Schools, offices and blocks of flats need doors that shut by themselves every time, without slamming and without being hard to push. We need a surface-mounted hydraulic door closer for single-leaf hinged doors. It fits on the side towards which the door opens, near the top of the leaf, and acts against the head of the frame, whose face is level with the door's.

One product must serve left-hung and right-hung doors. Fitters replace old closers with it, so it must use the four holes already in the leaf. They work from a ladder with hand tools, and must be able to take up errors in position and set the speeds. On a draughty door they need some extra closing moment at the latch without drilling new holes. People will push the door shut by force, and that must not damage the closer.

| Target or limit | Value |
|---|---|
| Yearly volume | 200,000 |
| Door | EN 1154 size 3, 950 mm wide |
| Closing moment, 0 to 4 degrees | 18 to 26 N m |
| Opening moment, up to 60 degrees | 47 N m at most |
| Door opening | at least 160 degrees |
| Closing time from 90 degrees, at 15 to 40 °C | settable from 5 to 8 s |
| Separate latching speed | begins within the last 15 degrees |
| Endurance | 500,000 swings to 90 degrees |
| Holes in the leaf | 162 x 19 mm, for 5 mm wood screws |
| Unit on the leaf | at most 200 mm long, 75 mm deep |
| Height of everything on leaf and frame | at most 130 mm |
| Reach from the door's face, door shut | at most 340 mm |
| Errors taken up on site | 10 mm either way in reach, 3 mm in height |
| Mass without oil | at most 1.8 kg |

# The design

**A moment that is wanted most where the spring is weakest**

The door needs 18 N m in its last 4 degrees, where a closing spring has relaxed most. A linkage has to make up for that, by turning the closer's spindle several degrees for each degree of the door near the latch and fewer later.

I put the spindle 220 mm from the door's hinge and compare two linkages. A single arm sliding in a track on the frame must be at least 214 mm long, because the spindle stands that far from the track at 90 degrees. With the door shut it then turns only 1 + 220/214 = 2.0 degrees per degree of the door. A folding arm, with a 283 mm main arm and a 270 mm forearm to a shoe on the frame, turns 3.85 at the latch and about 1.04 at 90 degrees. The same spring gives 12.9 N m through the track and 24.4 through the folding arm, so I take the folding arm.

Its two lengths add up to 552 mm. The spindle is 515 mm from the shoe's pin at 180 degrees, so the linkage never pulls straight.

**Fitting a long spring between the old screw holes**

The screw heads are 10 mm wide on 162 mm centres, which leaves 152 mm between them for the cylinder and its plugs. The springs are 119 mm long with the door shut.

The usual place for a pinion is in a slot through the piston. That slot must hold the stroke and the pinion, 28.8 + 18.3 = 47 mm. With the springs and an 11.5 mm sealing land, the row is 178 mm long before any plug, and it covers the screws.

So the pinion lies beside the bore, between the cylinder and the door. The rack is cut along the outside of a hollow piston and the springs run inside it. The block is then 146 mm long. The bore's axis is 45 mm from the door and the spindle's 23 mm. With a 32 mm bore and a 4 mm front wall, the body is 65 mm deep.

The spindle has a square at both ends. Turned upside down, the same body serves the other hand, and a push-on ABS cap hides the unused end.

**Springs at the edge of their room**

The pinion has 12 teeth of module 1.25, a pitch radius of 7.5 mm. Two nested springs give 845 N with the door shut: 845 x 0.0075 x 3.85 = 24.4 N m at the door. The outer one alone supplies 69% of that, 16.8 N m, which is too little. They are wound opposite ways so that their coils can't interlock.

I size the stroke for 180 degrees, so that a door carried past 160 doesn't drive the springs solid. They still have 14 mm left there. The outer spring then carries 1,026 N: 8 x 1,026 x 19.7 / (π x 3.8³) = 938 MPa, or about 1,220 with the curvature of its coils. That calls for high-strength spring steel, shot-peened and preset.

**Letting oil in freely and out slowly**

While the door opens, a check ball in the piston's nose lets oil into the growing room ahead of it, so the hand works mainly against spring and friction. While it closes, the oil leaves through a port in the bore's wall, past a needle. About 8 degrees before shut the piston covers that port, and the oil must take a second one with its own needle. That gives separate sweep and latching speeds.

The piston seals by its fit alone. A 32 H6 bore and a 31.97 h5 piston, taken as they come, would have 0.030 to 0.057 mm of play. Leakage grows with the cube of the play, so the loosest pairs would take the speed out of the needles' hands. I therefore have bores of 32 H6 and pistons of 31.98 h6 each sorted into four grades of 0.004 mm, and paired grade for grade. That leaves 0.032 to 0.040 mm.

**A door forced shut**

Closing needs at most 1,490 N / 804 mm² = 18.5 bar. A relief ball beside the check ball lifts at 12.5 N / 1.77 mm² = 70 bar. The moment on the spindle is then about (5,630 − 845) x 0.0075 = 36 N m. The main arm, 21 x 6 mm, sees about 200 MPa in its full section beside the square hole. With the shoe turned round and the forearm at its shortest, that rises to about 230. The section through the square is weaker, and only partly backed by its clamped washer: 11.9 mm of width is left. Of the 230 MPa, the 82 from the spindle's moment grow only to 89, but the 148 from the forearm's push above the arm grow to 148 x 21 / 11.9 = 261, which makes 350 MPa in all. An arm of S235, which yields at 235, would bend for good, so this one is of S460MC, which yields at 460. It must still pass a proof test.

**Pieces and processes at 200,000 a year**

- The body is die-cast A380. Cast iron weighs 2.6 times as much: even a body of only 0.3 kg would gain 0.5 kg and take the closer to 2.0 kg. Casting asks for draft, even walls and pockets in the back. The casting is impregnated against porosity, and the cylinder is bored last.
- The spindle is 16MnCr5, hobbed and case-hardened. The piston is C45, with an induction-hardened rack and a ground outside.
- End plugs, bearing nuts, needles and relief seat are turned from bar.
- Main arm, links and shoe are stamped. The main arm's cut edges are brushed before painting.
- Pins, spacer and rod are cold-headed. The forearm tube is pressed flat at one end and tapped at the other.
- Needle bearings, bronze bushes, balls, O-rings, thrust washers, rivets, screws and the lock nut are bought.

**Closing it up around the springs**

Steel balls close the open drillings. A piston of the bore's grade goes in with its ball valves fitted, then the pinion on the right tooth, the thrust washers and the bearing nuts. After the far plug come the springs and a hard disc that keeps them off the near plug's aluminium. A press holds that plug square while it is screwed in. Air is drawn off and oil metered in through the valve bores; then the needles are fitted and staked against being screwed out.

On site the body and shoe are screwed on and the main arm is fitted. The forearm is spun to length and locked, and drops over the elbow pin under a screw and washer.

**Check against the brief**

- Closing moment: to be tested. At 4 degrees it is 22.7 N m before friction, or 18.6 if friction takes 18%. With the forearm 17 mm shorter that would fall to about 17.7, a shortfall, so the tube's thread ends where it stops the forearm at the 10 mm needed: 18.6 − 0.9 x 10/17 = 18.1 N m. With 19% of friction it would be 18.1 x 0.81/0.82 = 17.9, so the test must include this setting. The springs' own tolerance comes on top, so preload must be added before release: a spring seat 1 mm thicker gives 22 N, or about 2.6% more.
- Opening moment: met, about 24.4 / 0.82 = 30 N m, or 27.5 / 0.82 = 34 with the shoe turned round, against 47.
- Opening: met, 180 degrees against 160. Past about 160 the wall must stand back from the frame's face.
- Closing time: to be tested. I estimate 7 s with the needle three quarters of a turn open. At 40 °C, with 0.057 mm of piston play, the slowest would be only about 4 s, a likely miss. The paired grades leave at most 0.040 mm. At 40 °C the aluminium bore has outgrown the steel piston by 32 x 20 x 0.00001 = 0.006 mm, so the slowest is 4 x (0.063/0.046)³ = 10.3 s. Whether a fully open needle reaches 5 s in the thicker oil at 15 °C must still be worked out.
- Latching speed: met. It begins at 8 degrees, or between 6 and 11 across the forearm's settings, within the 15 allowed.
- Endurance: to be tested. The springs have little fatigue margin at 90 degrees, and daily swings to 180 would shorten their life. The body as drawn has no room for larger ones. Their stress range must be checked against the wire's fatigue data before release; if it is too high, bore and body must grow into the 10 mm of depth still free.
- Holes: met, 162 x 19 mm.
- Unit on the leaf: met, 178 mm long and 65 deep, against 200 and 75.
- Height: met, 114 mm from the cap to the elbow screw, against 130.
- Reach: met, 287 mm, and 303 with the forearm at its longest, against 340.
- Site errors: met. The forearm screws 10 mm in and 11 mm out, and tilts on its cross rivets; 3 mm of height takes less than a degree.
- Extra moment at the latch: met. The shoe's pin is off centre, and turning the shoe round raises 24.4 N m to 27.5 before friction.
- Both hands: met, by turning the body over and using the spindle's other square.
- Hand tools: met. Screwdrivers and a 13 mm spanner do, and hooking up the forearm takes about 845 x 0.0075 / 0.283 = 22 N at the main arm's end.
- Forced shutting: to be tested. The arm sees about 350 MPa at most, against a yield of 460, as above.
- Mass: met, 1.5 kg against 1.8.
- Volume: the processes suit 200,000 a year; not costed.

Some tight places stay open until trial parts prove them. The sweep's return passage is drilled 14 diameters deep. The core pins for the valve bores are slender. The tube's wall is 1 mm at its thread. The bearing nuts clear the piston by 0.2 mm, and the tolerances between them must still be added up. The passage balls hold by a 0.05 mm press fit, which the leak test must prove.

design.py (build123d, millimetres) builds the pieces and their assembly, and ends with product, the parts list, where each made piece names the folder of its shop programs. Its other words: bodies: what moves as one, the first standing still; joins: how the copies of a body hold; joints: a tree, each at 0 in the pose drawn; holds_by: the pair that keeps a setting, or hand, or load; stops: copies that meet at the end of a range; loops: pins that close a linkage; couples: gears, screws, belts and cables; springs: their two ends; order: each copy with the way it comes from, and how far; show: about six seconds of the product at work; stands: false if it is held, hung or bolted down; mounted: what a wall, door or bench holds; set: formed after fitting; hosted: borne by the machine named in part_of; part_of: the larger machine; yearly: how many are made in a year; spec: the ratings, loads, sizes and flows of such a product; tolerances: datums, sizes and fits that matter, by piece. Part 1 of 2:

FILE: design.py
"""Surface-mounted hydraulic door closer, EN 1154 size 3, with a regular arm; drawn with the door shut."""
from math import acos, atan2, cos, degrees, hypot, pi, radians, sin, sqrt, tan

from build123d import *


# Body: x runs along the door away from its hinge, y = 0 is the door's face, z = 0 the middle
BODY_L, BODY_H, BODY_D, DRAFT = 178, 41.5, 65, 1
BLOCK_L, BEVEL_D, FRONT_H = 146, 15, 23
FOOT_ROOT, FOOT_TIP, FOOT_R, EDGE_R = 12.5, 10.5, 3, 1
HOLES_L, HOLES_H, SCREW_HOLE = 162, 19, 5.5
BORE_Y, SPINDLE_Y = -45, -23
BORE = 32
WALL, SIDE_WALL, VALVE_WALL, POCKET_DRAFT, POCKET_R, SHALLOW, DEEP, SCREW_BOSS = 4, 3, 7, 3, 0.8, 7, 31, 11  # pockets in the back
LEAD_IN, LEAD_ANGLE = 1, 30  # the cone that leads each O-ring into its bore
LUG_W, LUG_T, LUG_REACH = 2, 0.8, 0.9  # three staked lugs keep the check ball, and each speed valve

# End plugs, M34 x 1.5
PLUG_X, PLUG_D, PLUG_T, PLUG_SPOT = 71.5, 37, 1.5, 37.6
WRENCH_D, WRENCH_PCD, WRENCH_SINK, WRENCH_DEPTH, PLUG_TURN = 5, 19, 6.5, 3, 83
PLUG_M, PLUG_PITCH, PLUG_L, PLUG_TAPPED, PLUG_DRILLED = 34, 1.5, 10.5, 13.5, 16
PLUG_COLLAR, PLUG_NECK, PLUG_GLAND, PLUG_GLAND_L, PLUG_CUP_D, PLUG_CUP = 34.8, 31.8, 35, 3.6, 29.5, 6
SPRING_SEAT_D, SPRING_SEAT_T = 29, 1  # a hard disc keeps the springs off the plug's aluminium

# Bearing nuts, M22 x 1, and needle bearings HK1210
NUT_Z, NUT_D, NUT_T, NUT_SPOT, NUT_M, NUT_PITCH, NUT_L = 19.7, 28, 7, 29, 22, 1, 8.5
NUT_NECK, NUT_GLAND, NUT_GLAND_L, NUT_TAPPED, NUT_LIP = 20.4, 22.8, 4.2, 10, 12.2
NUT_COLLAR, NUT_COLLAR_L = 22.79, 2.2  # the collar centres each nut in its gland, and keeps the two bearings in line
NUT_WRENCH_D, NUT_WRENCH_PCD, NUT_WRENCH_DEPTH = 3, 22, 3.5
BEARING_SEAT, BEARING_SUNK, SEAL_D, SEAL_L = 15.97, 0.3, 15.3, 2.6
NEEDLE_BEARING_BORE, NEEDLE_BEARING_OD, NEEDLE_BEARING_L = 12, 16, 10
NEEDLE_BEARING_NEEDLE, NEEDLE_BEARING_N, NEEDLE_BEARING_WALL = 1.5, 22, 0.5
THRUST_BORE, THRUST_D, THRUST_T = 12.06, 18, 1  # DIN 988 rings between the gear and the nuts leave 0.4 of end float

# Pinion spindle and piston
MODULE, TEETH, SHIFT, PRESSURE, BACKLASH, GEAR_W = 1.25, 12, 0.3, 20, 0.1, 20
JOURNAL, JOURNAL_NECK, SQUARE, SQUARE_Z, SQUARE_L, END_M, END_TAPPED, END_DRILLED = 11.99, 11, 9, 28.5, 5.7, 6, 10, 12.5
PITCH_R, RACK_PITCH = MODULE * TEETH / 2, pi * MODULE
TIP_R = PITCH_R + MODULE * (1 + SHIFT)
RACK_LINE = SPINDLE_Y - BORE_Y - PITCH_R - MODULE * SHIFT
RACK_TOP = RACK_LINE + 0.8 * MODULE  # stub teeth clear the pinion's roots, and let the oil pass over them
PISTON_D, PISTON_L, PISTON_HEAD, PISTON_EDGE, LAND, NOTCH, NOTCH_R, GAPS, GAP_SHUT = 31.98, 86.5, 2, 0.4, 11.5, 8, 0.5, 13, 9
PISTON_BORE, OFF_CENTRE = 24.3, 2.7  # the springs' room lies away from the rack, and leaves 1.2 tooth depths under it
NOSE_D, NOSE_L = 20, 9.7  # with the arm off, the piston's nose rests on the plug, 15 degrees of the spindle past shut

# Two ball valves in the piston's nose; depths count from its front. The relief ball lifts at 70 bar, before the main arm yields
BALL_VALVE_X, CHECK_BALL, CHECK_ROOM, CHECK_DEPTH, CHECK_SEAT = 3.5, 4, 5, 4, 3
RELIEF_BALL, RELIEF_ROOM, RELIEF_DEPTH, RELIEF_DRAIN, RELIEF_LIFT = 3, 4.6, 10.2, 2, 1
RELIEF_SEAT, RELIEF_SEAT_D, RELIEF_SEAT_HOLE, RELIEF_SEAT_L = 1.5, 6.04, 6, 2.5
RELIEF_SPRING = {"outer": 3.5, "wire": 0.5, "active_coils": 4, "free_length": 7.6}

# Two nested springs give 845 N with the door shut and 1490 N at 180 degrees: at the door, 24.4 N m at 0 degrees and 22.7 at 4, before friction
OUTER_SPRING = {"outer": 23.5, "wire": 3.8, "active_coils": 18, "free_length": 157, "hand": "right"}
INNER_SPRING = {"outer": 15.1, "wire": 2.5, "active_coils": 28.5, "free_length": 157, "hand": "left"}

# Speed valves, M6 x 0.5, in the end that faces the hinge; depths count from that face
VALVE_X, VALVE_Y, VALVE_Z, VALVE_BOSS_Y, VALVE_BOSS_W = -72.5, -21.5, 7, -13, 11
VALVE_BORE, VALVE_BORE_L, VALVE_M, VALVE_PITCH, VALVE_TAPPED, VALVE_SEAT, PASSAGE = 7, 8.5, 6, 0.5, 16.5, 24.5, 4.5
VALVE_SEAT_D, VALVE_SEAT_L = 4.8, 3  # the mouth of each return passage is reamed round, for its needle to meter and shut on
PORT, PORT_L, PORT_BALL, PORT_BALL_HOLE, PORT_BALL_DEPTH = 2, 19, 3, 2.95, 4
SWEEP_X, SWEEP_PASSAGE = -50.2, 38.3  # drains to the pinion, until the piston covers this port at 8 degrees
LATCH_X, OUTLET_X = -57, -40  # drains only while the piston's notch is at the outlet, from 11 degrees to shut
NEEDLE_HEAD_D, NEEDLE_HEAD, GROOVE_D, GROOVE_AT, GROOVE_W, SLOT_W, SLOT_DEPTH = 6.9, 4.5, 4.6, 1.7, 2.1, 1.5, 1
NEEDLE_RELIEF_D, NEEDLE_RELIEF, NEEDLE_THREAD, NEEDLE_NECK, NEEDLE_SEAT, NEEDLE_TIP, NEEDLE_TAPER = 5, 6, 11.4, 4.9, 22.2, 1, 3
NEEDLE_WAIST_D, NEEDLE_WAIST = 4, 21  # lets the oil along the stem to the taper
NEEDLE_OPEN = 0.75 * VALVE_PITCH  # drawn three quarters of a turn open; the lugs stop it at three and a half, with the tip out of its seat

# Cap
CAP_D, CAP_RIM, CAP_H, CAP_END, CAP_Z = 34, 9, 18.5, 16.5, -21.8
CAP_WALL, RIB_T, RIB_STEP, RIB_GRIP = 1.6, 1.1, 2, 27.92  # the crests of the nut's knurl bite about 0.15 deeper into the ribs

# Main arm
ARM_L, ARM_W, ARM_T, ARM_ANGLE, ARM_END, ARM_END_R = 283, 21, 6, -63.6, 10.5, 15
CRANK_AT, CRANK_RISE, CRANK_ANGLE, CRANK_R = 30, 17.5, 50, 7.5
ARM_SQUARE, ARM_SCREW_L, WASHER_HOLE, WASHER_D, WASHER_T = 9.1, 12, 6.4, 18, 1.6
SPRING_WASHER_D, SPRING_WASHER_T, SPRING_WASHER_W = 11.8, 1.6, 2.5

# Links, their bushes, pins and rivets
LINK_T, LINK_H, LINK_GAP, LINK_BEND, LINK_L, LINK_END, LINK_CORNER = 1.8, 11.6, 4, 1.5, 20, 6.5, 4.5
LINK_EYE, BUSH_SEAT = 13.8, 13.95  # as curled, and as reamed
SINTERED_BUSH_BORE, SINTERED_BUSH_OD, SINTERED_BUSH_L, SINTERED_BUSH_CH = 10, 14, 10, 0.4
PIN_D, PIN_TAIL, PIN_HEAD_T, PIN_PLAY, TAIL_HOLE = 9.88, 6, 1.6, 0.5, 6.1
SHOE_HEAD_D = 13
ELBOW_M, ELBOW_PITCH, ELBOW_SCREW_L, ELBOW_TAPPED, ELBOW_DRILLED = 5, 0.8, 8, 9, 11.5  # the forearm lifts off the elbow pin to be set
ELBOW_WASHER_HOLE, ELBOW_WASHER_D, ELBOW_WASHER_T = 5.3, 15, 1
SPACER_D, SPACER_T, SPACER_NECK, SPACER_STEP, SPACER_BORE = 16.5, 5, 15, 1.5, 10.1
ELBOW_SET_D, ELBOW_SET_T, SHOE_SET_D, SHOE_SET_T = 9.5, 2, 8, 2
RIVET_D, RIVET_HOLE = 4, 4.2

# Forearm: lengths count from the rivet holes
TUBE_D, TUBE_WALL, TUBE_L, TUBE_NECK, TUBE_NECK_L, TUBE_CONE, TUBE_END, TUBE_FLAT = 11, 2, 145, 10, 16, 8, 7, 15
ROD_M, ROD_PITCH, ROD_D, ROD_PLAIN, EYE_D, EYE_T, LOCK_NUT_AF, LOCK_NUT_T = 8, 1, 7.3, 43, 11.5, 4, 13, 4
EYE_FLAT, EYE_NECK = 7.5, 11
ROD_L, TUBE_TAPPED = 104, 31  # the thread's end stops the forearm 10 mm in, before the closing moment falls too low

# Shoe, on the face of the frame
SHOE_X, FRAME_Y, SHOE_L, SHOE_H, SHOE_T, SHOE_BEND = 68, 0, 57, 16, 2, 1.5
EAR_END, EAR_TOP, EAR_R, SHOE_PIN_X, SHOE_PIN_H, SHOE_HOLES, SHOE_SINK = 7.5, 21.5, 10, 6, 12, 46, 7.9
SCREW_HEAD, SCREW_SUNK = 10, 0.2
SCREW_D, SCREW_L = 5, 30
HINGE_X, HINGE_Y, DOOR_OPEN = -220, -6, 180  # the door's own hinge

# Places that follow from these
ARM_TOP = SQUARE_Z + CRANK_RISE + ARM_T
FOREARM_Z = ARM_TOP + SPACER_T + LINK_H / 2
ELBOW = Vector(ARM_L * cos(radians(ARM_ANGLE)), SPINDLE_Y + ARM_L * sin(radians(ARM_ANGLE)), FOREARM_Z)
PIVOT = Vector(SHOE_X + SHOE_PIN_X, FRAME_Y - SHOE_PIN_H, FOREARM_Z)
FOREARM_L = (PIVOT - ELBOW).length
FIRST_GAP = LAND + NOTCH
PISTON_X = PITCH_R * radians(ARM_ANGLE + 60) - GAP_SHUT * RACK_PITCH - FIRST_GAP
SPRING_X, SPRING_Y = PLUG_X - PLUG_L + PLUG_CUP - SPRING_SEAT_T, BORE_Y - OFF_CENTRE
SPRING_L, NOSE_X = SPRING_X - PISTON_X - PISTON_HEAD, PISTON_X - NOSE_L
POINT = tan(radians(31))  # a drill point's height for each mm of radius
FLARE = 2 * LEAD_IN * tan(radians(LEAD_ANGLE))
CHECK_Z = CHECK_DEPTH + (CHECK_ROOM - CHECK_SEAT) / 2 * POINT - sqrt(CHECK_BALL**2 - CHECK_SEAT**2) / 2
RELIEF_SEAT_Z = RELIEF_SEAT_L + (RELIEF_SEAT_HOLE - RELIEF_ROOM) / 2 * POINT
RELIEF_Z = RELIEF_SEAT_Z + sqrt(RELIEF_BALL**2 - RELIEF_SEAT**2) / 2
RELIEF_SPRING_Z = RELIEF_Z + sqrt(RELIEF_BALL**2 - (RELIEF_SPRING["outer"] - 2 * RELIEF_SPRING["wire"]) ** 2) / 2
RELIEF_SPRING_L = RELIEF_DEPTH + (RELIEF_ROOM - RELIEF_SPRING["outer"]) / 2 * POINT - RELIEF_SPRING_Z
NEEDLE_X = VALVE_X + VALVE_SEAT + (VALVE_M - VALVE_PITCH - VALVE_SEAT_D) / 2 * POINT - NEEDLE_SEAT - NEEDLE_OPEN
VALVES = [(VALVE_Z, SWEEP_PASSAGE), (-VALVE_Z, OUTLET_X + PORT / 2 - VALVE_X - VALVE_SEAT)]
ELBOW_PIN_L = SPACER_T + LINK_H + PIN_PLAY
PORTS = [(SWEEP_X, VALVE_Z), (LATCH_X, -VALVE_Z), (OUTLET_X, -VALVE_Z)]
FOOT_HOLES = [(x * HOLES_L / 2, z * HOLES_H / 2) for x in (1, -1) for z in (1, -1)]
FOOT_Y = -(FOOT_ROOT + FOOT_TIP) / 2
UP, DOWN = (Align.CENTER, Align.CENTER, Align.MIN), (Align.CENTER, Align.CENTER, Align.MAX)


def turned(*outline):
    """A solid of revolution about z, from the (diameter, z) corners of its outline."""
    with BuildPart() as solid:
        with BuildSketch(Plane.XZ):
            Polygon(*[(d / 2, z) for d, z in outline], align=None)
        revolve(axis=Axis.Z)
    return solid.part


def drilled(d, depth):
    """A blind hole down from z = 0, with the drill's point."""
    return turned((0, 1), (d, 1), (d, -depth), (0, -depth - d / 2 * POINT))


def tapped(d, pitch, length, depth):
    """A blind thread down from z = 0, in its drilled hole."""
    return turned((0, 1), (d, 1), (d, -length), (d - pitch, -length), (d - pitch, -depth), (0, -depth - (d - pitch) / 2 * POINT))


def lugs(start, length, high=LUG_T):
    """Three blocks round z, from radius start outward and down to z = -LUG_T: staked lugs, or the dents behind them."""
    with BuildPart() as blocks:
        with Locations((0, 0, -LUG_T)), PolarLocations(start + length / 2, 3):
            Box(length, LUG_W, high, align=UP)
    return blocks.part


def make_block():
    """The outside of the body, drafted from its back."""
    lean = tan(radians(DRAFT))
    with BuildPart() as block:
        with BuildSketch(Plane.XZ):
            RectangleRounded(BODY_L, BODY_H, FOOT_R)
        extrude(amount=BODY_D, taper=DRAFT)
        with BuildSketch():  # the block and its feet, from above
            half = [(BODY_L / 2, 0), (BODY_L / 2, -FOOT_TIP), (BLOCK_L / 2 - FOOT_ROOT * lean, -FOOT_ROOT), (BLOCK_L / 2 - BODY_D * lean, -BODY_D)]
            Polygon(*half[::-1], *[(-x, y) for x, y in half], align=None)
            fillet(vertices().filter_by_position(Axis.Y, -FOOT_ROOT - 0.1, -FOOT_ROOT + 0.1), 1.5 * EDGE_R)
        extrude(amount=BODY_H, both=True, mode=Mode.INTERSECT)
        with BuildSketch(Plane.YZ):  # the two bevels
            for s in (1, -1):
                Polygon((-BODY_D, s * FRONT_H / 2), (BEVEL_D - BODY_D, s * (BODY_H / 2 - (BODY_D - BEVEL_D) * lean)), (BEVEL_D - BODY_D, s * BODY_H), (-BODY_D, s * BODY_H), align=None)
        extrude(amount=BODY_L, both=True, mode=Mode.SUBTRACT)
        fillet([e for e in edges() if e.bounding_box().max.Y < -1], EDGE_R)
    return block.part


def make_casting():
    """The body as the die leaves it, but for its cored holes."""
    with BuildPart() as pockets:  # keep the walls even
        with BuildSketch(Plane.XZ):
            with Locations(((VALVE_WALL - WALL) / 2, 0)):  # the end wall that holds the valves' heads is thicker
                RectangleRounded(BLOCK_L - WALL - VALVE_WALL, BODY_H - 2 * SIDE_WALL, FOOT_R)
        extrude(amount=DEEP, taper=POCKET_DRAFT)
        with BuildSketch(Plane.XZ):
            RectangleRounded(BODY_L - 2 * WALL, BODY_H - 2 * SIDE_WALL, FOOT_R)
        extrude(amount=SHALLOW, taper=POCKET_DRAFT)
        with BuildSketch(Plane.XZ.offset(SHALLOW)):  # bosses for the screws, tied to the end walls
            with Locations(*[(x + (WALL if x > 0 else -WALL), z) for x, z in FOOT_HOLES]):
                SlotCenterToCenter(2 * WALL, SCREW_BOSS)
        extrude(amount=-SHALLOW, taper=POCKET_DRAFT, mode=Mode.SUBTRACT)
        with Locations(Location((0, BORE_Y, 0), (0, 90, 0))):  # the cylinder's wall
            Cylinder(BORE / 2 + WALL, BODY_L, mode=Mode.SUBTRACT)
        with BuildSketch():  # the spindle's housing
            with Locations((0, -DEEP)):
                Trapezoid(NUT_M + 2 * WALL, DEEP + SPINDLE_Y + NUT_M / 2 + WALL - 1, 90 - POCKET_DRAFT, align=(Align.CENTER, Align.MIN))
            fillet(vertices().group_by(Axis.Y)[-1], NUT_M / 2 + WALL - 1)
        extrude(amount=BODY_H, both=True, mode=Mode.SUBTRACT)
        with BuildSketch(Plane.XZ.offset(DEEP)):  # a boss for each needle; the latch valve's runs on past its outlet
            for z, length in ((VALVE_Z, VALVE_SEAT + WALL), (-VALVE_Z, OUTLET_X - VALVE_X + VALVE_BOSS_W / 2)):
                with Locations((VALVE_X, z)):
                    RectangleRounded(2 * length, VALVE_BOSS_W, FOOT_R)
        extrude(amount=-DEEP - VALVE_BOSS_Y, taper=POCKET_DRAFT, mode=Mode.SUBTRACT)
        with BuildSketch(Plane.YZ):  # a rib for the sweep's passage
            with Locations((VALVE_Y, VALVE_Z)):
                Circle((PASSAGE + WALL) / 2)
                Polygon(*[(y, s * ((PASSAGE + WALL) / 2 - y * tan(radians(POCKET_DRAFT)))) for y, s in ((0, -1), (0, 1), (-DEEP - VALVE_Y, 1), (-DEEP - VALVE_Y, -1))], align=None)
        extrude(amount=VALVE_X, mode=Mode.SUBTRACT)
        fillet([e for e in edges() if e.bounding_box().min.Y < -0.1], POCKET_R)
    with BuildPart() as casting:
        add(make_block())
        add(pockets.part, mode=Mode.SUBTRACT)
    return casting.part


def make_body(staked=True):
    with BuildPart() as body:
        add(make_casting())
        with Locations(*[Location((s * PLUG_X, BORE_Y, 0), (0, s * 90, 0)) for s in (1, -1)]):  # the cylinder and its plug seats
            core = PLUG_M - PLUG_PITCH
            add(turned((0, 2), (PLUG_SPOT, 2), (PLUG_SPOT, 0), (PLUG_GLAND + FLARE, 0), (PLUG_GLAND, -LEAD_IN), (PLUG_GLAND, -PLUG_GLAND_L), (PLUG_M, -PLUG_GLAND_L),
                       (PLUG_M, -PLUG_TAPPED), (core, -PLUG_TAPPED), (core, -PLUG_DRILLED), (BORE, -PLUG_DRILLED), (BORE, -PLUG_X), (0, -PLUG_X)), mode=Mode.SUBTRACT)
        with Locations(*[Location((0, SPINDLE_Y, s * NUT_Z), (90 - s * 90, 0, 0)) for s in (1, -1)]):  # the cross bore
            core = NUT_M - NUT_PITCH
            add(turned((0, 2), (NUT_SPOT, 2), (NUT_SPOT, 0), (NUT_GLAND + FLARE, 0), (NUT_GLAND, -LEAD_IN), (NUT_GLAND, -NUT_GLAND_L), (NUT_M, -NUT_GLAND_L),
                       (NUT_M, -NUT_TAPPED), (core, -NUT_TAPPED), (core, -NUT_Z), (0, -NUT_Z)), mode=Mode.SUBTRACT)
        for z, passage in VALVES:
            with Locations(Location((VALVE_X, VALVE_Y, z), (0, -90, 0))):  # seal bore, thread, seat and return passage
                add(turned((0, LEAD_IN), (VALVE_BORE + 2 * FLARE, LEAD_IN), (VALVE_BORE, -LEAD_IN), (0, -LEAD_IN)), mode=Mode.SUBTRACT)
                add(drilled(VALVE_BORE, VALVE_BORE_L), mode=Mode.SUBTRACT)
                add(tapped(VALVE_M, VALVE_PITCH, VALVE_TAPPED, VALVE_SEAT), mode=Mode.SUBTRACT)
                add(drilled(VALVE_SEAT_D, VALVE_SEAT + VALVE_SEAT_L), mode=Mode.SUBTRACT)
                add(drilled(PASSAGE, VALVE_SEAT + passage), mode=Mode.SUBTRACT)
                if staked:
                    add(lugs(VALVE_BORE / 2 - LUG_REACH, 2 * LUG_REACH), rotation=(0, 0, 90))
                    add(lugs(VALVE_BORE / 2 + LUG_REACH, LUG_REACH, 2 * LUG_T), rotation=(0, 0, 90), mode=Mode.SUBTRACT)
        for x, z in PORTS:
            with Locations(Location((x, VALVE_BOSS_Y, z), (-90, 0, 0))):  # the port, drilled from the back and shut by a ball
                add(drilled(PORT_BALL_HOLE, PORT_BALL_DEPTH), mode=Mode.SUBTRACT)
                add(drilled(PORT, PORT_L), mode=Mode.SUBTRACT)
        with Locations(*[Location((x, FOOT_Y + SCREW_SUNK, z), (90, 0, 0)) for x, z in FOOT_HOLES]):
            add(turned((0, 3), (SCREW_HEAD + 6, 3), (SCREW_HOLE, (SCREW_HOLE - SCREW_HEAD) / 2), (SCREW_HOLE, -FOOT_ROOT), (0, -FOOT_ROOT)), mode=Mode.SUBTRACT)
    return body.part


def make_end_plug():
    with BuildPart() as plug:
        add(turned((0, PLUG_T), (PLUG_D - 1.6, PLUG_T), (PLUG_D, PLUG_T - 0.8), (PLUG_D, 0), (PLUG_COLLAR, 0), (PLUG_COLLAR, -LEAD_IN), (PLUG_NECK, -LEAD_IN), (PLUG_NECK, -PLUG_GLAND_L),
                   (PLUG_M, -PLUG_GLAND_L), (PLUG_M, 1 - PLUG_L), (PLUG_M - 2, -PLUG_L), (PLUG_CUP_D, -PLUG_L), (PLUG_CUP_D, PLUG_CUP - PLUG_L), (0, PLUG_CUP - PLUG_L)))
        with Locations((0, 0, PLUG_T)), PolarLocations(WRENCH_PCD / 2, 3):
            add(drilled(WRENCH_D, WRENCH_DEPTH), mode=Mode.SUBTRACT)
            CounterSinkHole(WRENCH_D / 2, WRENCH_SINK / 2, 1, 90)
    return plug.part


def make_spring_seat():
    with BuildPart() as seat:
        Cylinder(SPRING_SEAT_D / 2, SPRING_SEAT_T, align=UP)
    return seat.part

def make_bearing_nut():
    """Its flange is knurled for the cap, and drawn plain"""
    seat = BEARING_SUNK + NEEDLE_BEARING_L - NUT_L
    with BuildPart() as nut:
        add(turned((NUT_LIP, NUT_T), (NUT_D - 1, NUT_T), (NUT_D, NUT_T - 0.5), (NUT_D, 0), (NUT_COLLAR, 0), (NUT_COLLAR, -NUT_COLLAR_L), (NUT_NECK, -NUT_COLLAR_L), (NUT_NECK, -NUT_GLAND_L),
                   (NUT_M, -NUT_GLAND_L), (NUT_M, 0.7 - NUT_L), (NUT_M - 1.4, -NUT_L), (BEARING_SEAT + 0.6, -NUT_L), (BEARING_SEAT, 0.3 - NUT_L),
                   (BEARING_SEAT, seat), (SEAL_D, seat), (SEAL_D, seat + SEAL_L), (NUT_LIP, seat + SEAL_L)))
        with Locations((0, 0, NUT_T)), PolarLocations(NUT_WRENCH_PCD / 2, 3):
            add(drilled(NUT_WRENCH_D, NUT_WRENCH_DEPTH), mode=Mode.SUBTRACT)
    return nut.part

def make_spindle():
    base, root, angle = PITCH_R * cos(radians(PRESSURE)), TIP_R - 2.25 * MODULE, radians(PRESSURE)
    half = (RACK_PITCH / 2 + 2 * SHIFT * MODULE * tan(angle) - BACKLASH) / (2 * PITCH_R) + tan(angle) - angle
    flank = [(r, half - tan(acos(base / r)) + acos(base / r)) for r in (base + (TIP_R - base) * (k / 5) ** 1.5 for k in range(6))]
    end = SQUARE_Z + SQUARE_L
    with BuildPart() as spindle:
        with BuildSketch() as tooth:
            with BuildLine():
                sides = [Spline(*[(r * cos(a), s * r * sin(a)) for r, a in flank]) for s in (1, -1)]
                ThreePointArc(sides[0] @ 1, (TIP_R, 0), sides[1] @ 1)
                Polyline(sides[0] @ 0, (0, 0), sides[1] @ 0)
            make_face()
            with PolarLocations(0, TEETH):
                add(tooth.sketch)
            Circle(root)
        extrude(amount=GEAR_W / 2, both=True)
        Cylinder(JOURNAL / 2, 2 * end)
        chamfer(edges().group_by(Axis.Z)[0] + edges().group_by(Axis.Z)[-1], 0.6)
        for s in (1, -1):
            with BuildSketch(Plane.XY.offset(s * SQUARE_Z)):
                Circle(JOURNAL)
                Rectangle(SQUARE, SQUARE, mode=Mode.SUBTRACT)
            extrude(amount=s * SQUARE_L, mode=Mode.SUBTRACT)
        with Locations((0, 0, end), Location((0, 0, -end), (180, 0, 0))):  # a neck takes the edge off the square's shoulders, and leads the seal onto the journal
            add(turned((JOURNAL_NECK, -SQUARE_L), *[(2 * JOURNAL - JOURNAL_NECK, s * 2 * LEAD_IN - SQUARE_L) for s in (1, -1)]), mode=Mode.SUBTRACT)
            add(tapped(END_M, 1, END_TAPPED, END_DRILLED), mode=Mode.SUBTRACT)
    return spindle.part


def make_piston(staked=True):
    """Head on z = 0 with the nose below it, rack toward +y."""
    slope = tan(radians(PRESSURE))
    with BuildPart() as piston:
        Cylinder(PISTON_D / 2, PISTON_L, align=UP)
        chamfer(edges().filter_by(GeomType.CIRCLE), PISTON_EDGE)
        Cylinder(NOSE_D / 2, NOSE_L, align=DOWN)
        chamfer(edges().group_by(Axis.Z)[0], PISTON_EDGE)
        with Locations((0, -OFF_CENTRE, PISTON_L)):
            CounterSinkHole(PISTON_BORE / 2, PISTON_BORE / 2 + PISTON_EDGE, PISTON_L - PISTON_HEAD, 90)
        with Locations(Location((-BALL_VALVE_X, -OFF_CENTRE, -NOSE_L), (180, 0, 0))):  # the relief valve's room
            for d, depth in ((RELIEF_SEAT_HOLE, RELIEF_SEAT_L), (RELIEF_ROOM, RELIEF_DEPTH), (RELIEF_DRAIN, NOSE_L + PISTON_HEAD)):
                add(drilled(d, depth), mode=Mode.SUBTRACT)
        with Locations(Location((BALL_VALVE_X, -OFF_CENTRE, -NOSE_L), (180, 0, 0))):  # the check ball's room and seat; the nose stays soft for its lugs
            for d, depth in ((CHECK_ROOM, CHECK_DEPTH), (CHECK_SEAT, NOSE_L + PISTON_HEAD)):
                add(drilled(d, depth), mode=Mode.SUBTRACT)
            if staked:
                add(lugs(CHECK_ROOM / 2 - LUG_REACH, LUG_REACH))
                add(lugs(CHECK_ROOM / 2 + LUG_REACH / 2, LUG_REACH), mode=Mode.SUBTRACT)
        with BuildSketch(Plane.YZ):
            with Locations((RACK_TOP, LAND)):  # the flat tops the teeth, and leads the oil back to the springs
                Rectangle(WALL, PISTON_L, align=Align.MIN)
            with Locations((RACK_LINE - 1.25 * MODULE, LAND)):  # the notch opens the latch valve's outlet
                RectangleRounded(WALL, NOTCH, NOTCH_R, align=Align.MIN)
        extrude(amount=BORE / 2, both=True, mode=Mode.SUBTRACT)
        with BuildSketch(Plane.YZ):
            with Locations(*[(RACK_LINE, FIRST_GAP + k * RACK_PITCH) for k in range(GAPS)]):
                Polygon(*[(y * MODULE, s * (RACK_PITCH / 4 + y * MODULE * slope)) for y, s in ((-1.25, -1), (1, -1), (1, 1), (-1.25, 1))], align=None)
        extrude(amount=BORE / 2, both=True, mode=Mode.SUBTRACT)
    return piston.part


RELIEF_SEAT_OUTLINE = [(RELIEF_ROOM, RELIEF_SEAT_Z), (RELIEF_SEAT_HOLE - 0.3, RELIEF_SEAT_L + 0.15 * POINT), (RELIEF_SEAT_D, RELIEF_SEAT_L - 0.3)]


def make_relief_seat():
    """Pressed home on the cone of its hole; the ball shuts on the edge of its bore."""
    with BuildPart() as seat:
        add(turned((0, RELIEF_SEAT_Z), *RELIEF_SEAT_OUTLINE, (RELIEF_SEAT_D, 0), (0, 0)))
        Hole(RELIEF_SEAT / 2)
    return seat.part


def make_spring(size, length):
    """The room that its coils take; the hand that keeps them from the next spring's is only named"""
    return make_ring(size["outer"] - 2 * size["wire"], size["outer"], length)


TAPER = 2 * tan(radians(NEEDLE_TAPER))
NEEDLE_OUTLINE = [(VALVE_SEAT_D - NEEDLE_TIP * TAPER, -NEEDLE_SEAT - NEEDLE_TIP), (NEEDLE_NECK, (NEEDLE_NECK - VALVE_SEAT_D) / TAPER - NEEDLE_SEAT), (NEEDLE_NECK, -NEEDLE_THREAD),
                  (VALVE_M, 0.5 - NEEDLE_THREAD), (VALVE_M, -NEEDLE_HEAD), (NEEDLE_HEAD_D, -NEEDLE_HEAD)]


def make_needle():
    """Slot on z = 0; the slow taper meters the oil, and shuts on the edge of its reamed seat."""
    with BuildPart() as needle:
        add(turned((0, -NEEDLE_SEAT - NEEDLE_TIP), *NEEDLE_OUTLINE, (NEEDLE_HEAD_D, -0.3), (NEEDLE_HEAD_D - 0.6, 0), (0, 0)))
        for d, z, w in ((GROOVE_D, GROOVE_AT + GROOVE_W, GROOVE_W), (NEEDLE_RELIEF_D, NEEDLE_RELIEF, NEEDLE_RELIEF - NEEDLE_HEAD),
                        (NEEDLE_WAIST_D, NEEDLE_WAIST, NEEDLE_WAIST - NEEDLE_THREAD)):
            with Locations((0, 0, -z)):
                add(make_ring(d, VALVE_BORE, w), mode=Mode.SUBTRACT)
        Box(VALVE_BORE, SLOT_W, SLOT_DEPTH, align=DOWN, mode=Mode.SUBTRACT)
    return needle.part


def make_cap_outside(inset=0):
    lean, knee = 2 * CAP_RIM * tan(radians(DRAFT)), inset * tan(radians(22.5))
    with BuildPart() as shape:
        add(turned((0, 0), (CAP_D - 2 * inset, 0), (CAP_D - lean - 2 * inset, knee - CAP_RIM), (CAP_END - 2 * knee, inset - CAP_H), (0, inset - CAP_H)))
        fillet(edges().filter_by_position(Axis.Z, -CAP_H - 1, -1).filter_by(GeomType.CIRCLE), 1)
    return shape.part


def make_cap():
    """Rim on z = 0; three stepped ribs grip the flange of the lower bearing nut."""
    step = NUT_Z + NUT_T + CAP_Z
    with BuildPart() as ribs:
        with BuildSketch(Plane.XY.offset(-CAP_H)):
            with PolarLocations(NUT_D / 2 - RIB_STEP, 3):
                Rectangle(CAP_D / 2, RIB_T, align=(Align.MIN, Align.CENTER))
        extrude(amount=CAP_H, taper=DRAFT / 2)
        add(turned((0, 0), (CAP_D - 2 * CAP_WALL + 0.2, 0), (RIB_GRIP, -2), (RIB_GRIP, -step), (0, -step)), mode=Mode.SUBTRACT)
    with BuildPart() as cap:
        add(make_cap_outside())
        add(make_cap_outside(CAP_WALL) - ribs.part, mode=Mode.SUBTRACT)
    return cap.part


def make_main_arm():
    """The spindle's axis is z, and the hub lies on z = 0."""
    foot, rise = CRANK_AT - CRANK_RISE / tan(radians(CRANK_ANGLE)), ARM_T * tan(radians(CRANK_ANGLE / 2))
    with BuildPart() as arm:
        with BuildSketch(Plane.XZ):
            Polygon((-ARM_W, 0), (foot, 0), (CRANK_AT, CRANK_RISE), (ARM_L + ARM_W, CRANK_RISE), (ARM_L + ARM_W, CRANK_RISE + ARM_T),
                    (CRANK_AT - rise, CRANK_RISE + ARM_T), (foot - rise, ARM_T), (-ARM_W, ARM_T), align=None)
            for x, r in ((foot, CRANK_R + ARM_T), (foot - rise, CRANK_R), (CRANK_AT, CRANK_R), (CRANK_AT - rise, CRANK_R + ARM_T)):
                fillet(vertices().filter_by_position(Axis.X, x - 0.01, x + 0.01), r)
        extrude(amount=ARM_W / 2, both=True)
        with BuildSketch():
            SlotCenterPoint(((ARM_L + ARM_END - ARM_END_R) / 2, 0), (ARM_L + ARM_END - ARM_END_R, 0), 2 * ARM_END_R)
            with Locations((-ARM_W, 0)):
                Rectangle(2 * ARM_W, 2 * ARM_END_R, mode=Mode.SUBTRACT)
            Circle(ARM_W / 2)
        extrude(amount=CRANK_RISE + ARM_T, mode=Mode.INTERSECT)
        Box(ARM_SQUARE, ARM_SQUARE, ARM_T, align=UP, mode=Mode.SUBTRACT)
        with Locations((ARM_L, 0, 0)):
            Hole(TAIL_HOLE / 2)
    return arm.part


def link_bend():
    """The angle at which the strip leaves the bush, with one thickness of straight before each leg."""
    reach = LINK_EYE / 2 + LINK_T + LINK_BEND
    return acos((LINK_GAP / 2 + LINK_T + LINK_BEND) / hypot(reach, LINK_T)) - atan2(LINK_T, reach)


def make_link():
    """A strip wrapped round a bush on z; its two legs point along +x."""
    r, a, end = (LINK_EYE + LINK_T) / 2, link_bend(), LINK_L + LINK_END
    with BuildPart() as link:
        with BuildSketch():
            with BuildLine() as middle:
                wrap = CenterArc((0, 0), r, 180, -90 - degrees(a))
                straight = Line(wrap @ 1, wrap @ 1 + (wrap % 1) * LINK_T)
                bend = JernArc(straight @ 1, straight % 1, LINK_BEND + LINK_T / 2, degrees(a))
                Line(bend @ 1, (end, (bend @ 1).Y))
            trace(line_width=LINK_T)
            mirror(about=Plane.XZ)
        extrude(amount=LINK_H / 2, both=True)
        fillet(edges().filter_by(Axis.Y).group_by(Axis.X)[-1], LINK_CORNER)
        Hole(BUSH_SEAT / 2)
        with Locations(Location((LINK_L, 0, 0), (90, 0, 0))):
            Hole(RIVET_HOLE / 2)
    return link.part


# Shoulder rivets: the shoulder stands on z = 0, and the tail points down
ELBOW_PIN = [(0, ELBOW_PIN_L), (PIN_D - 1, ELBOW_PIN_L), (PIN_D, ELBOW_PIN_L - 0.5), (PIN_D, 0), (PIN_TAIL, 0), (PIN_TAIL, -ARM_T)]
SHOE_PIN_L = SHOE_H - SHOE_T
SHOE_PIN = [(0, SHOE_PIN_L + PIN_HEAD_T), (SHOE_HEAD_D - 1, SHOE_PIN_L + PIN_HEAD_T), (SHOE_HEAD_D, SHOE_PIN_L + PIN_HEAD_T - 0.5), (SHOE_HEAD_D, SHOE_PIN_L),
            (PIN_D, SHOE_PIN_L), (PIN_D, 0), (PIN_TAIL, 0), (PIN_TAIL, -SHOE_T)]


def make_elbow_pin():
    z = -ARM_T - ELBOW_SET_T
    with BuildPart() as pin:  # the riveting punch leaves a ring and a dimple
        add(turned(*ELBOW_PIN, (ELBOW_SET_D, -ARM_T), (ELBOW_SET_D, z + 1), (ELBOW_SET_D - 1.5, z + 0.4), (5.5, z + 0.4), (5, z), (3, z), (0, z + 0.8)))
        with Locations((0, 0, ELBOW_PIN_L)):
            add(tapped(ELBOW_M, ELBOW_PITCH, ELBOW_TAPPED, ELBOW_DRILLED), mode=Mode.SUBTRACT)
    return pin.part


def make_shoe_pin():
    z = -SHOE_T - SHOE_SET_T
    with BuildPart() as pin:
        add(turned(*SHOE_PIN, (SHOE_SET_D, -SHOE_T), (SHOE_SET_D, z + 0.6), (SHOE_SET_D - 1.2, z), (0, z)))
        with Locations((0, 0, z)), GridLocations(2, 2, 3, 3):  # dents of the chequered riveting punch
            Cone(0.7, 0.2, 0.4, align=UP, mode=Mode.SUBTRACT)
    return pin.part


def make_spacer():
    with BuildPart() as spacer:
        add(turned((0, 0), (SPACER_D, 0), (SPACER_D, SPACER_T - SPACER_STEP), (SPACER_NECK, SPACER_T), (0, SPACER_T)))
        Hole(SPACER_BORE / 2)
    return spacer.part


def make_tube():
    """Along z from its rivet hole."""
    bore, flat = TUBE_D - 2 * TUBE_WALL, TUBE_FLAT - TUBE_END
    wide, round_at = pi * (TUBE_D - TUBE_WALL) / 2 + TUBE_WALL, flat + 1.2 * TUBE_D  # a tube pressed shut spreads wider than its link
    with BuildPart() as tube:
        add(turned((bore, round_at), (TUBE_D, round_at), (TUBE_D, TUBE_L - TUBE_NECK_L - TUBE_CONE), (TUBE_NECK, TUBE_L - TUBE_NECK_L), (TUBE_NECK, TUBE_L),
                   (ROD_M, TUBE_L), (ROD_M, TUBE_L - TUBE_TAPPED), (bore, TUBE_L - TUBE_TAPPED)))
        with BuildSketch(Plane.XY.offset(flat)):
            SlotOverall(wide, 2 * TUBE_WALL, rotation=90)
        extrude(amount=-TUBE_FLAT)
        for wall, mode in ((0, Mode.ADD), (TUBE_WALL, Mode.SUBTRACT)):
            for z, w, t in ((flat, wide, 2 * TUBE_WALL + 0.01 * wall), (round_at, TUBE_D + 0.01, TUBE_D)):
                with BuildSketch(Plane.XY.offset(z)):
                    SlotOverall(w - 2 * wall, t - 2 * wall, rotation=90)
            loft(mode=mode)
        with Locations(Rotation(0, 90, 0)):
            Hole(RIVET_HOLE / 2)
    return tube.part


def make_rod():
    """Along z from its rivet hole."""
    with BuildPart() as rod:
        with BuildSketch(Plane.XZ):
            with BuildLine():
                CenterArc((0, 0), EYE_D / 2, -90, 90)
                Polyline((EYE_D / 2, 0), (ROD_D / 2, EYE_NECK), (ROD_D / 2, ROD_PLAIN), (ROD_M / 2, ROD_PLAIN), (ROD_M / 2, ROD_L), (0, ROD_L), (0, -EYE_D / 2))
            make_face()
        revolve(axis=Axis.Z)
        with Locations((0, 0, EYE_FLAT)), GridLocations(EYE_T + EYE_D, 0, 2, 1):
            Box(EYE_D, 2 * EYE_D, 2 * EYE_D, align=DOWN, mode=Mode.SUBTRACT)
        with Locations(Rotation(0, 90, 0)):
            Hole(RIVET_HOLE / 2)
    return rod.part


def ear():
    with BuildSketch() as outline:
        Polygon((-SHOE_L / 2, 0), (SHOE_L / 2, 0), (SHOE_L / 2, EAR_END), (SHOE_PIN_X + 1, EAR_TOP), (-SHOE_L / 2, EAR_END), align=None)
        fillet(vertices().group_by(Axis.Y)[1], SHOE_T / 2)
        fillet(vertices().sort_by(Axis.Y)[-1], EAR_R)
    return outline.sketch


def make_shoe():
    """Back on z = 0. The pin is off centre, so turning the shoe round changes the closing power."""
    with BuildPart() as shoe:
        with BuildSketch(Plane.YZ):
            for inset, mode in ((0, Mode.ADD), (SHOE_T, Mode.SUBTRACT)):
                with Locations((0, inset)):
                    RectangleRounded(SHOE_H - 2 * inset, 2 * EAR_TOP, SHOE_BEND + SHOE_T - inset, align=(Align.CENTER, Align.MIN), mode=mode)
        extrude(amount=SHOE_L / 2, both=True)
        with BuildSketch(Plane.XZ):
            add(ear())
        extrude(amount=SHOE_H, both=True, mode=Mode.INTERSECT)
        with Locations(Location((SHOE_PIN_X, 0, SHOE_PIN_H), (-90, 0, 0))):
            Hole(TAIL_HOLE / 2)
            Cylinder(SINTERED_BUSH_BORE / 2, SHOE_H, align=UP, mode=Mode.SUBTRACT)
        with Locations((0, 0, SHOE_T)), GridLocations(SHOE_HOLES, 0, 2, 1):
            CounterSinkHole(SCREW_HOLE / 2, SHOE_SINK / 2, counter_sink_angle=90)
    return shoe.part


# Bought parts


def cross_recess(size):
    with BuildPart() as recess:
        Box(size, size / 5, size, align=DOWN)
        Box(size / 5, size, size, align=DOWN)
        Cone(size / 8, size / 2, size * 0.6, align=DOWN, mode=Mode.INTERSECT)
    return recess.part


def make_wood_screw():
    """Raised countersunk head; the top of the cone is on z = 0."""
    with BuildPart() as screw:
        with BuildSketch(Plane.XZ):
            with BuildLine():
                Polyline((0, 1.5), (0, -SCREW_L), (SCREW_D / 2, 6 - SCREW_L), (SCREW_D / 2, (SCREW_D - SCREW_HEAD) / 2), (SCREW_HEAD / 2, 0), (SCREW_HEAD / 2, 0.3))
                TangentArc((0, 1.5), (SCREW_HEAD / 2, 0.3), tangent=(1, 0))
            make_face()
        revolve(axis=Axis.Z)
        with Locations((0, 0, 1.5)):
            add(cross_recess(5.6), mode=Mode.SUBTRACT)
    return screw.part


def make_pan_screw(d, length):
    """ISO 7045; the head bears on z = 0."""
    head, rim, crown, high, tip, recess = {5: (9.5, 1.7, 5.8, 3.7, 3.8, 4.9), 6: (12, 2.1, 7.3, 4.6, 4.8, 6.8)}[d]
    with BuildPart() as screw:
        add(turned((0, high), (crown, high), (head, rim), (head, 0), (d, 0), (d, 0.6 - length), (tip, -length), (0, -length)))
        with Locations((0, 0, high)):
            add(cross_recess(recess), mode=Mode.SUBTRACT)
    return screw.part


def make_ring(bore, d, h):
    with BuildPart() as ring:
        Cylinder(d / 2, h, align=UP)
        Hole(bore / 2)
    return ring.part


def make_spring_washer():
    """DIN 127 B, pressed flat."""
    with BuildPart() as washer:
        add(make_ring(SPRING_WASHER_D - 2 * SPRING_WASHER_W, SPRING_WASHER_D, SPRING_WASHER_T))
        with Locations(Location((SPRING_WASHER_D / 2, 0, SPRING_WASHER_T / 2), (30, 0, 0))):
            Box(SPRING_WASHER_D / 2, 0.4, 4 * SPRING_WASHER_T, mode=Mode.SUBTRACT)
    return washer.part


def make_lock_nut():
    with BuildPart() as nut:
        with BuildSketch():
            RegularPolygon(LOCK_NUT_AF / 2, 6, major_radius=False)
        extrude(amount=LOCK_NUT_T)
        add(turned((ROD_M, 0), (LOCK_NUT_AF, 0), (LOCK_NUT_AF + 2.1, 0.8), (LOCK_NUT_AF + 2.1, LOCK_NUT_T - 0.8), (LOCK_NUT_AF, LOCK_NUT_T), (ROD_M, LOCK_NUT_T)), mode=Mode.INTERSECT)
    return nut.part


def make_rivet():
    """Semi-tubular, with its end rolled over; the middle of its grip is on z = 0."""
    z = LINK_GAP / 2 + LINK_T
    with BuildPart() as rivet:
        add(turned((0, -z - 1.2), (4, -z - 1), (7, -z - 0.3), (7, -z), (RIVET_D, -z), (RIVET_D, z), (6, z), (6, z + 0.6), (5.2, z + 1), (3.6, z + 1), (2.8, z + 0.5), (2.8, z - 0.8), (0, z - 1.4)))
    return rivet.part


def make_needle_bearing_cup():
    with BuildPart() as cup:
        Cylinder(NEEDLE_BEARING_OD / 2, NEEDLE_BEARING_L)
        fillet(cup.edges().filter_by(GeomType.CIRCLE), 0.8 * NEEDLE_BEARING_WALL)  # drawn and rolled over
        Cylinder(NEEDLE_BEARING_OD / 2 - NEEDLE_BEARING_WALL, NEEDLE_BEARING_L - 2 * NEEDLE_BEARING_WALL, mode=Mode.SUBTRACT)
        Cylinder(NEEDLE_BEARING_BORE / 2 + 0.2 * NEEDLE_BEARING_NEEDLE, NEEDLE_BEARING_L, mode=Mode.SUBTRACT)  # the lips keep the cage in
    return Pos(0, 0, NEEDLE_BEARING_L / 2) * cup.part

def make_needle_bearing_needles():
    middle, room = (NEEDLE_BEARING_BORE + NEEDLE_BEARING_NEEDLE) / 2, NEEDLE_BEARING_L - 2 * NEEDLE_BEARING_WALL
    with BuildPart() as needles:
        Cylinder(middle + 0.25 * NEEDLE_BEARING_NEEDLE, room - 0.2)  # the cage
        Cylinder(middle - 0.2 * NEEDLE_BEARING_NEEDLE, room, mode=Mode.SUBTRACT)
        with PolarLocations(middle, NEEDLE_BEARING_N):
            Cylinder(NEEDLE_BEARING_NEEDLE / 2 - 0.01, room - 0.4 * NEEDLE_BEARING_NEEDLE - 0.6)
    return Pos(0, 0, NEEDLE_BEARING_L / 2) * needles.part


def make_sintered_bush_bush():
    with BuildPart() as bush:
        Cylinder(SINTERED_BUSH_OD / 2, SINTERED_BUSH_L, align=(Align.CENTER, Align.CENTER, Align.MIN))
        Cylinder(SINTERED_BUSH_BORE / 2, 3 * SINTERED_BUSH_L, mode=Mode.SUBTRACT)
        chamfer(bush.edges().filter_by(GeomType.CIRCLE), SINTERED_BUSH_CH)
    return bush.part


def make_o_ring(bore, cord):
    with BuildPart() as ring:
        Torus((bore + cord) / 2, cord / 2)
    return ring.part


def make_ball(d):
    with BuildPart() as ball:
        Sphere(d / 2)
    return ball.part


DOOR = Location((0, 0, CAP_H - CAP_Z), (0, 0, -90))


def at(x, y, z):
    """A point given on the door, in the product's frame."""
    return list((DOOR * Pos(x, y, z)).position)

if __name__ == "__main__":
    ends = [DOOR * Location((s * PLUG_X, BORE_Y, 0), (0, s * 90, 0)) for s in (1, -1)]
    nuts = [DOOR * Location((0, SPINDLE_Y, s * NUT_Z), (90 - s * 90, 0, 0)) for s in (1, -1)]
    bearings = [place * Pos(0, 0, BEARING_SUNK - NUT_L) for place in nuts]
    valves = [DOOR * Location((NEEDLE_X, VALVE_Y, z), (0, -90, 0)) for z, passage in VALVES]
    piston = DOOR * Location((PISTON_X, BORE_Y, 0), (0, 90, 0))
    springs = piston * Pos(0, -OFF_CENTRE, PISTON_HEAD)
    check, relief = [piston * Pos(s * BALL_VALVE_X, -OFF_CENTRE, -NOSE_L) for s in (1, -1)]
    spindle = DOOR * Location((0, SPINDLE_Y, 0), (0, 0, ARM_ANGLE))
    forearm = DOOR * Plane(ELBOW, x_dir=PIVOT - ELBOW, z_dir=(0, 0, 1)).location
    links = [forearm, forearm * Location((FOREARM_L, 0, 0), (0, 0, 180))]
    tube, rod = [place * Plane((LINK_L, 0, 0), x_dir=(0, 1, 0), z_dir=(1, 0, 0)).location for place in links]
    shoe = DOOR * Location((SHOE_X, FRAME_Y, FOREARM_Z), (90, 0, 0))
    screws = [DOOR * Location((x, FOOT_Y + SCREW_SUNK, z), (90, 0, 20)) for x, z in FOOT_HOLES]
    screws += [shoe * Pos(s * SHOE_HOLES / 2, 0, SHOE_T + (SCREW_HEAD - SHOE_SINK) / 2) for s in (1, -1)]
    plug, nut, needle, link, screw = make_end_plug(), make_bearing_nut(), make_needle(), make_link(), make_wood_screw()
    assembly = Compound(children=[
        DOOR * make_body(),  # Body-1
        *[place * Rot(0, 0, 90 + PLUG_TURN) * plug for place in ends],  # End plug
        *[place * Pos(0, 0, -(LEAD_IN + PLUG_GLAND_L) / 2) * make_o_ring(31.5, 2) for place in ends],  # Plug O-ring
        *[place * nut for place in nuts],  # Bearing nut
        *[place * Pos(0, 0, -(NUT_COLLAR_L + NUT_GLAND_L) / 2) * make_o_ring(20, 1.5) for place in nuts],  # Nut O-ring
        *[place * make_needle_bearing_cup() for place in bearings],  # Bearing cup
        *[place * make_needle_bearing_needles() for place in bearings],  # Bearing needles
        *[place * Pos(0, 0, NEEDLE_BEARING_L + SEAL_L / 2) * make_o_ring(11.5, 2) for place in bearings],  # Spindle O-ring
        *[place * Pos(0, 0, -NUT_L - THRUST_T) * make_ring(THRUST_BORE, THRUST_D, THRUST_T) for place in nuts],  # Thrust washer
        *[place * needle for place in valves],  # Speed valve
        *[place * Pos(0, 0, -GROOVE_AT - GROOVE_W / 2) * make_o_ring(4.5, 1.5) for place in valves],  # Valve O-ring
        *[DOOR * Pos(x, VALVE_BOSS_Y - PORT_BALL / 2 - 0.5, z) * make_ball(PORT_BALL) for x, z in PORTS],  # Passage ball
        piston * make_piston(),  # Piston-1
        check * Pos(0, 0, CHECK_Z) * make_ball(CHECK_BALL),  # Check ball-1
        relief * make_relief_seat(),  # Relief seat-1
        relief * Pos(0, 0, RELIEF_Z) * make_ball(RELIEF_BALL),  # Relief ball-1
        relief * Pos(0, 0, RELIEF_SPRING_Z) * make_spring(RELIEF_SPRING, RELIEF_SPRING_L),  # Relief spring-1
        springs * make_spring(OUTER_SPRING, SPRING_L),  # Outer spring-1
        springs * make_spring(INNER_SPRING, SPRING_L),  # Inner spring-1
        piston * Pos(0, 0, PISTON_HEAD + SPRING_L) * make_spring_seat(),  # Spring seat-1
        spindle * make_spindle(),  # Pinion spindle-1
        DOOR * Pos(0, SPINDLE_Y, CAP_Z) * make_cap(),  # Cap-1
        spindle * Pos(0, 0, SQUARE_Z) * make_main_arm(),  # Main arm-1
        spindle * Pos(0, 0, SQUARE_Z + ARM_T) * make_ring(WASHER_HOLE, WASHER_D, WASHER_T),  # Arm washer-1
        spindle * Pos(0, 0, SQUARE_Z + ARM_T + WASHER_T) * make_spring_washer(),  # Spring washer-1
        spindle * Pos(0, 0, SQUARE_Z + ARM_T + WASHER_T + SPRING_WASHER_T) * make_pan_screw(END_M, ARM_SCREW_L),  # Arm screw-1
        spindle * Pos(ARM_L, 0, ARM_TOP) * make_elbow_pin(),  # Elbow pin-1
        spindle * Pos(ARM_L, 0, ARM_TOP) * make_spacer(),  # Spacer-1
        spindle * Pos(ARM_L, 0, ARM_TOP + ELBOW_PIN_L) * make_ring(ELBOW_WASHER_HOLE, ELBOW_WASHER_D, ELBOW_WASHER_T),  # Elbow washer-1
        spindle * Pos(ARM_L, 0, ARM_TOP + ELBOW_PIN_L + ELBOW_WASHER_T) * make_pan_screw(ELBOW_M, ELBOW_SCREW_L),  # Elbow screw-1
        *[place * link for place in links],  # Link
        *[place * Pos(0, 0, -SINTERED_BUSH_L / 2) * make_sintered_bush_bush() for place in links],  # Bush
        *[forearm * Location((x, 0, 0), (90, 0, 0)) * make_rivet() for x in (LINK_L, FOREARM_L - LINK_L)],  # Rivet
        tube * make_tube(),  # Forearm tube-1
        tube * Pos(0, 0, TUBE_L) * make_lock_nut(),  # Lock nut-1
        rod * make_rod(),  # Rod-1
        shoe * make_shoe(),  # Shoe-1
        DOOR * Pos(PIVOT) * Pos(0, 0, SHOE_T - SHOE_H / 2) * make_shoe_pin(),  # Shoe pin-1
        *[place * screw for place in screws],  # Wood screw
    ])

ALONG, BACK = [0, -1, 0], [0, 1, 0]  # along the door from its hinge, and back to it
OUT, INWARD, UPWARD, DOWNWARD = [-1, 0, 0], [1, 0, 0], [0, 0, 1], [0, 0, -1]
FORE = (Vector(at(*PIVOT)) - Vector(at(*ELBOW))).normalized()
ASIDE = [-FORE.Y, FORE.X, 0]
RATIO = radians(PITCH_R)
HEAD_ROOM, SPRING_ROOM = at(NOSE_X + 1, BORE_Y + (NOSE_D + PLUG_CUP_D) / 4, 0), at(SPRING_X - 2, SPRING_Y, 0)
AJAR = 18.7  # the piston's travel with the door at 90 degrees, from where the sweep is timed
WORKING_BAR, RELIEF_BAR = 19, 70
NEEDLE_IN, NEEDLE_OUT = [360 * travel / VALVE_PITCH for travel in (-NEEDLE_OPEN, NEEDLE_X - VALVE_X - LUG_T)]
CHECK_LIFT = CHECK_Z - LUG_T - sqrt(CHECK_BALL**2 / 4 - (CHECK_ROOM / 2 - LUG_REACH) ** 2)
SHUT = dict.fromkeys(("sweep", "latch"), NEEDLE_IN)
STROKE = (PLUG_L - PLUG_CUP - PLUG_X - NOSE_X, PLUG_X - PLUG_L - PISTON_L - PISTON_X)


def thread(male, d, pitch, start, end):
    return {"male": male, "d": d, "pitch": pitch, "from": start, "to": end}


def made(folder, material, finish, **more):
    return {"folder": folder, "material": material, "finish": finish, **more}


def o_ring(size):
    return {"bought": f"ORING {size}", "material": "rubber NBR"}


product = {
    "name": "Hydraulic door closer",
    "yearly": 200000,
    "pieces": {
        "Body": made("body", "aluminium A380", "silver paint", set=True, threads=[
            *[thread(False, PLUG_M, PLUG_PITCH, [s * (PLUG_X - PLUG_GLAND_L), BORE_Y, 0], [s * (PLUG_X - PLUG_TAPPED), BORE_Y, 0]) for s in (1, -1)],
            *[thread(False, NUT_M, NUT_PITCH, [0, SPINDLE_Y, s * (NUT_Z - NUT_GLAND_L)], [0, SPINDLE_Y, s * (NUT_Z - NUT_TAPPED)]) for s in (1, -1)],
            *[thread(False, VALVE_M, VALVE_PITCH, [VALVE_X + VALVE_BORE_L, VALVE_Y, z], [VALVE_X + VALVE_TAPPED, VALVE_Y, z]) for z, passage in VALVES]]),
        "End plug": made("end_plug", "aluminium 6061-T6", "silver paint", threads=[thread(True, PLUG_M, PLUG_PITCH, [0, 0, -PLUG_GLAND_L], [0, 0, -PLUG_L])]),
        "Bearing nut": made("bearing_nut", "free-cutting steel 11SMnPb30", "zinc steel", threads=[thread(True, NUT_M, NUT_PITCH, [0, 0, -NUT_GLAND_L], [0, 0, -NUT_L])]),
        "Pinion spindle": made("spindle", "case-hardening steel 16MnCr5", "bright steel"),
        "Piston": made("piston", "steel C45", "bright steel", set=True),
        "Relief seat": made("relief_seat", "free-cutting steel 11SMnPb30", "bright steel"),
        "Relief spring": made("relief_spring", "spring steel", "steel"),
        "Outer spring": made("outer_spring", "spring steel", "steel"),
        "Inner spring": made("inner_spring", "spring steel", "steel"),
        "Spring seat": made("spring_seat", "spring steel", "steel"),
        "Speed valve": made("speed_valve", "brass C360", "brass", threads=[thread(True, VALVE_M, VALVE_PITCH, [0, 0, -NEEDLE_RELIEF], [0, 0, -NEEDLE_THREAD])]),
        "Cap": made("cap", "ABS", "#b9bbc2 plastic"),
        "Main arm": made("main_arm", "steel S460MC", "silver paint"),
        "Elbow pin": made("elbow_pin", "cold-heading steel C10C", "zinc steel", set=True,
                          threads=[thread(False, ELBOW_M, ELBOW_PITCH, [0, 0, ELBOW_PIN_L], [0, 0, ELBOW_PIN_L - ELBOW_TAPPED])]),
        "Shoe pin": made("shoe_pin", "cold-heading steel C10C", "zinc steel", set=True),
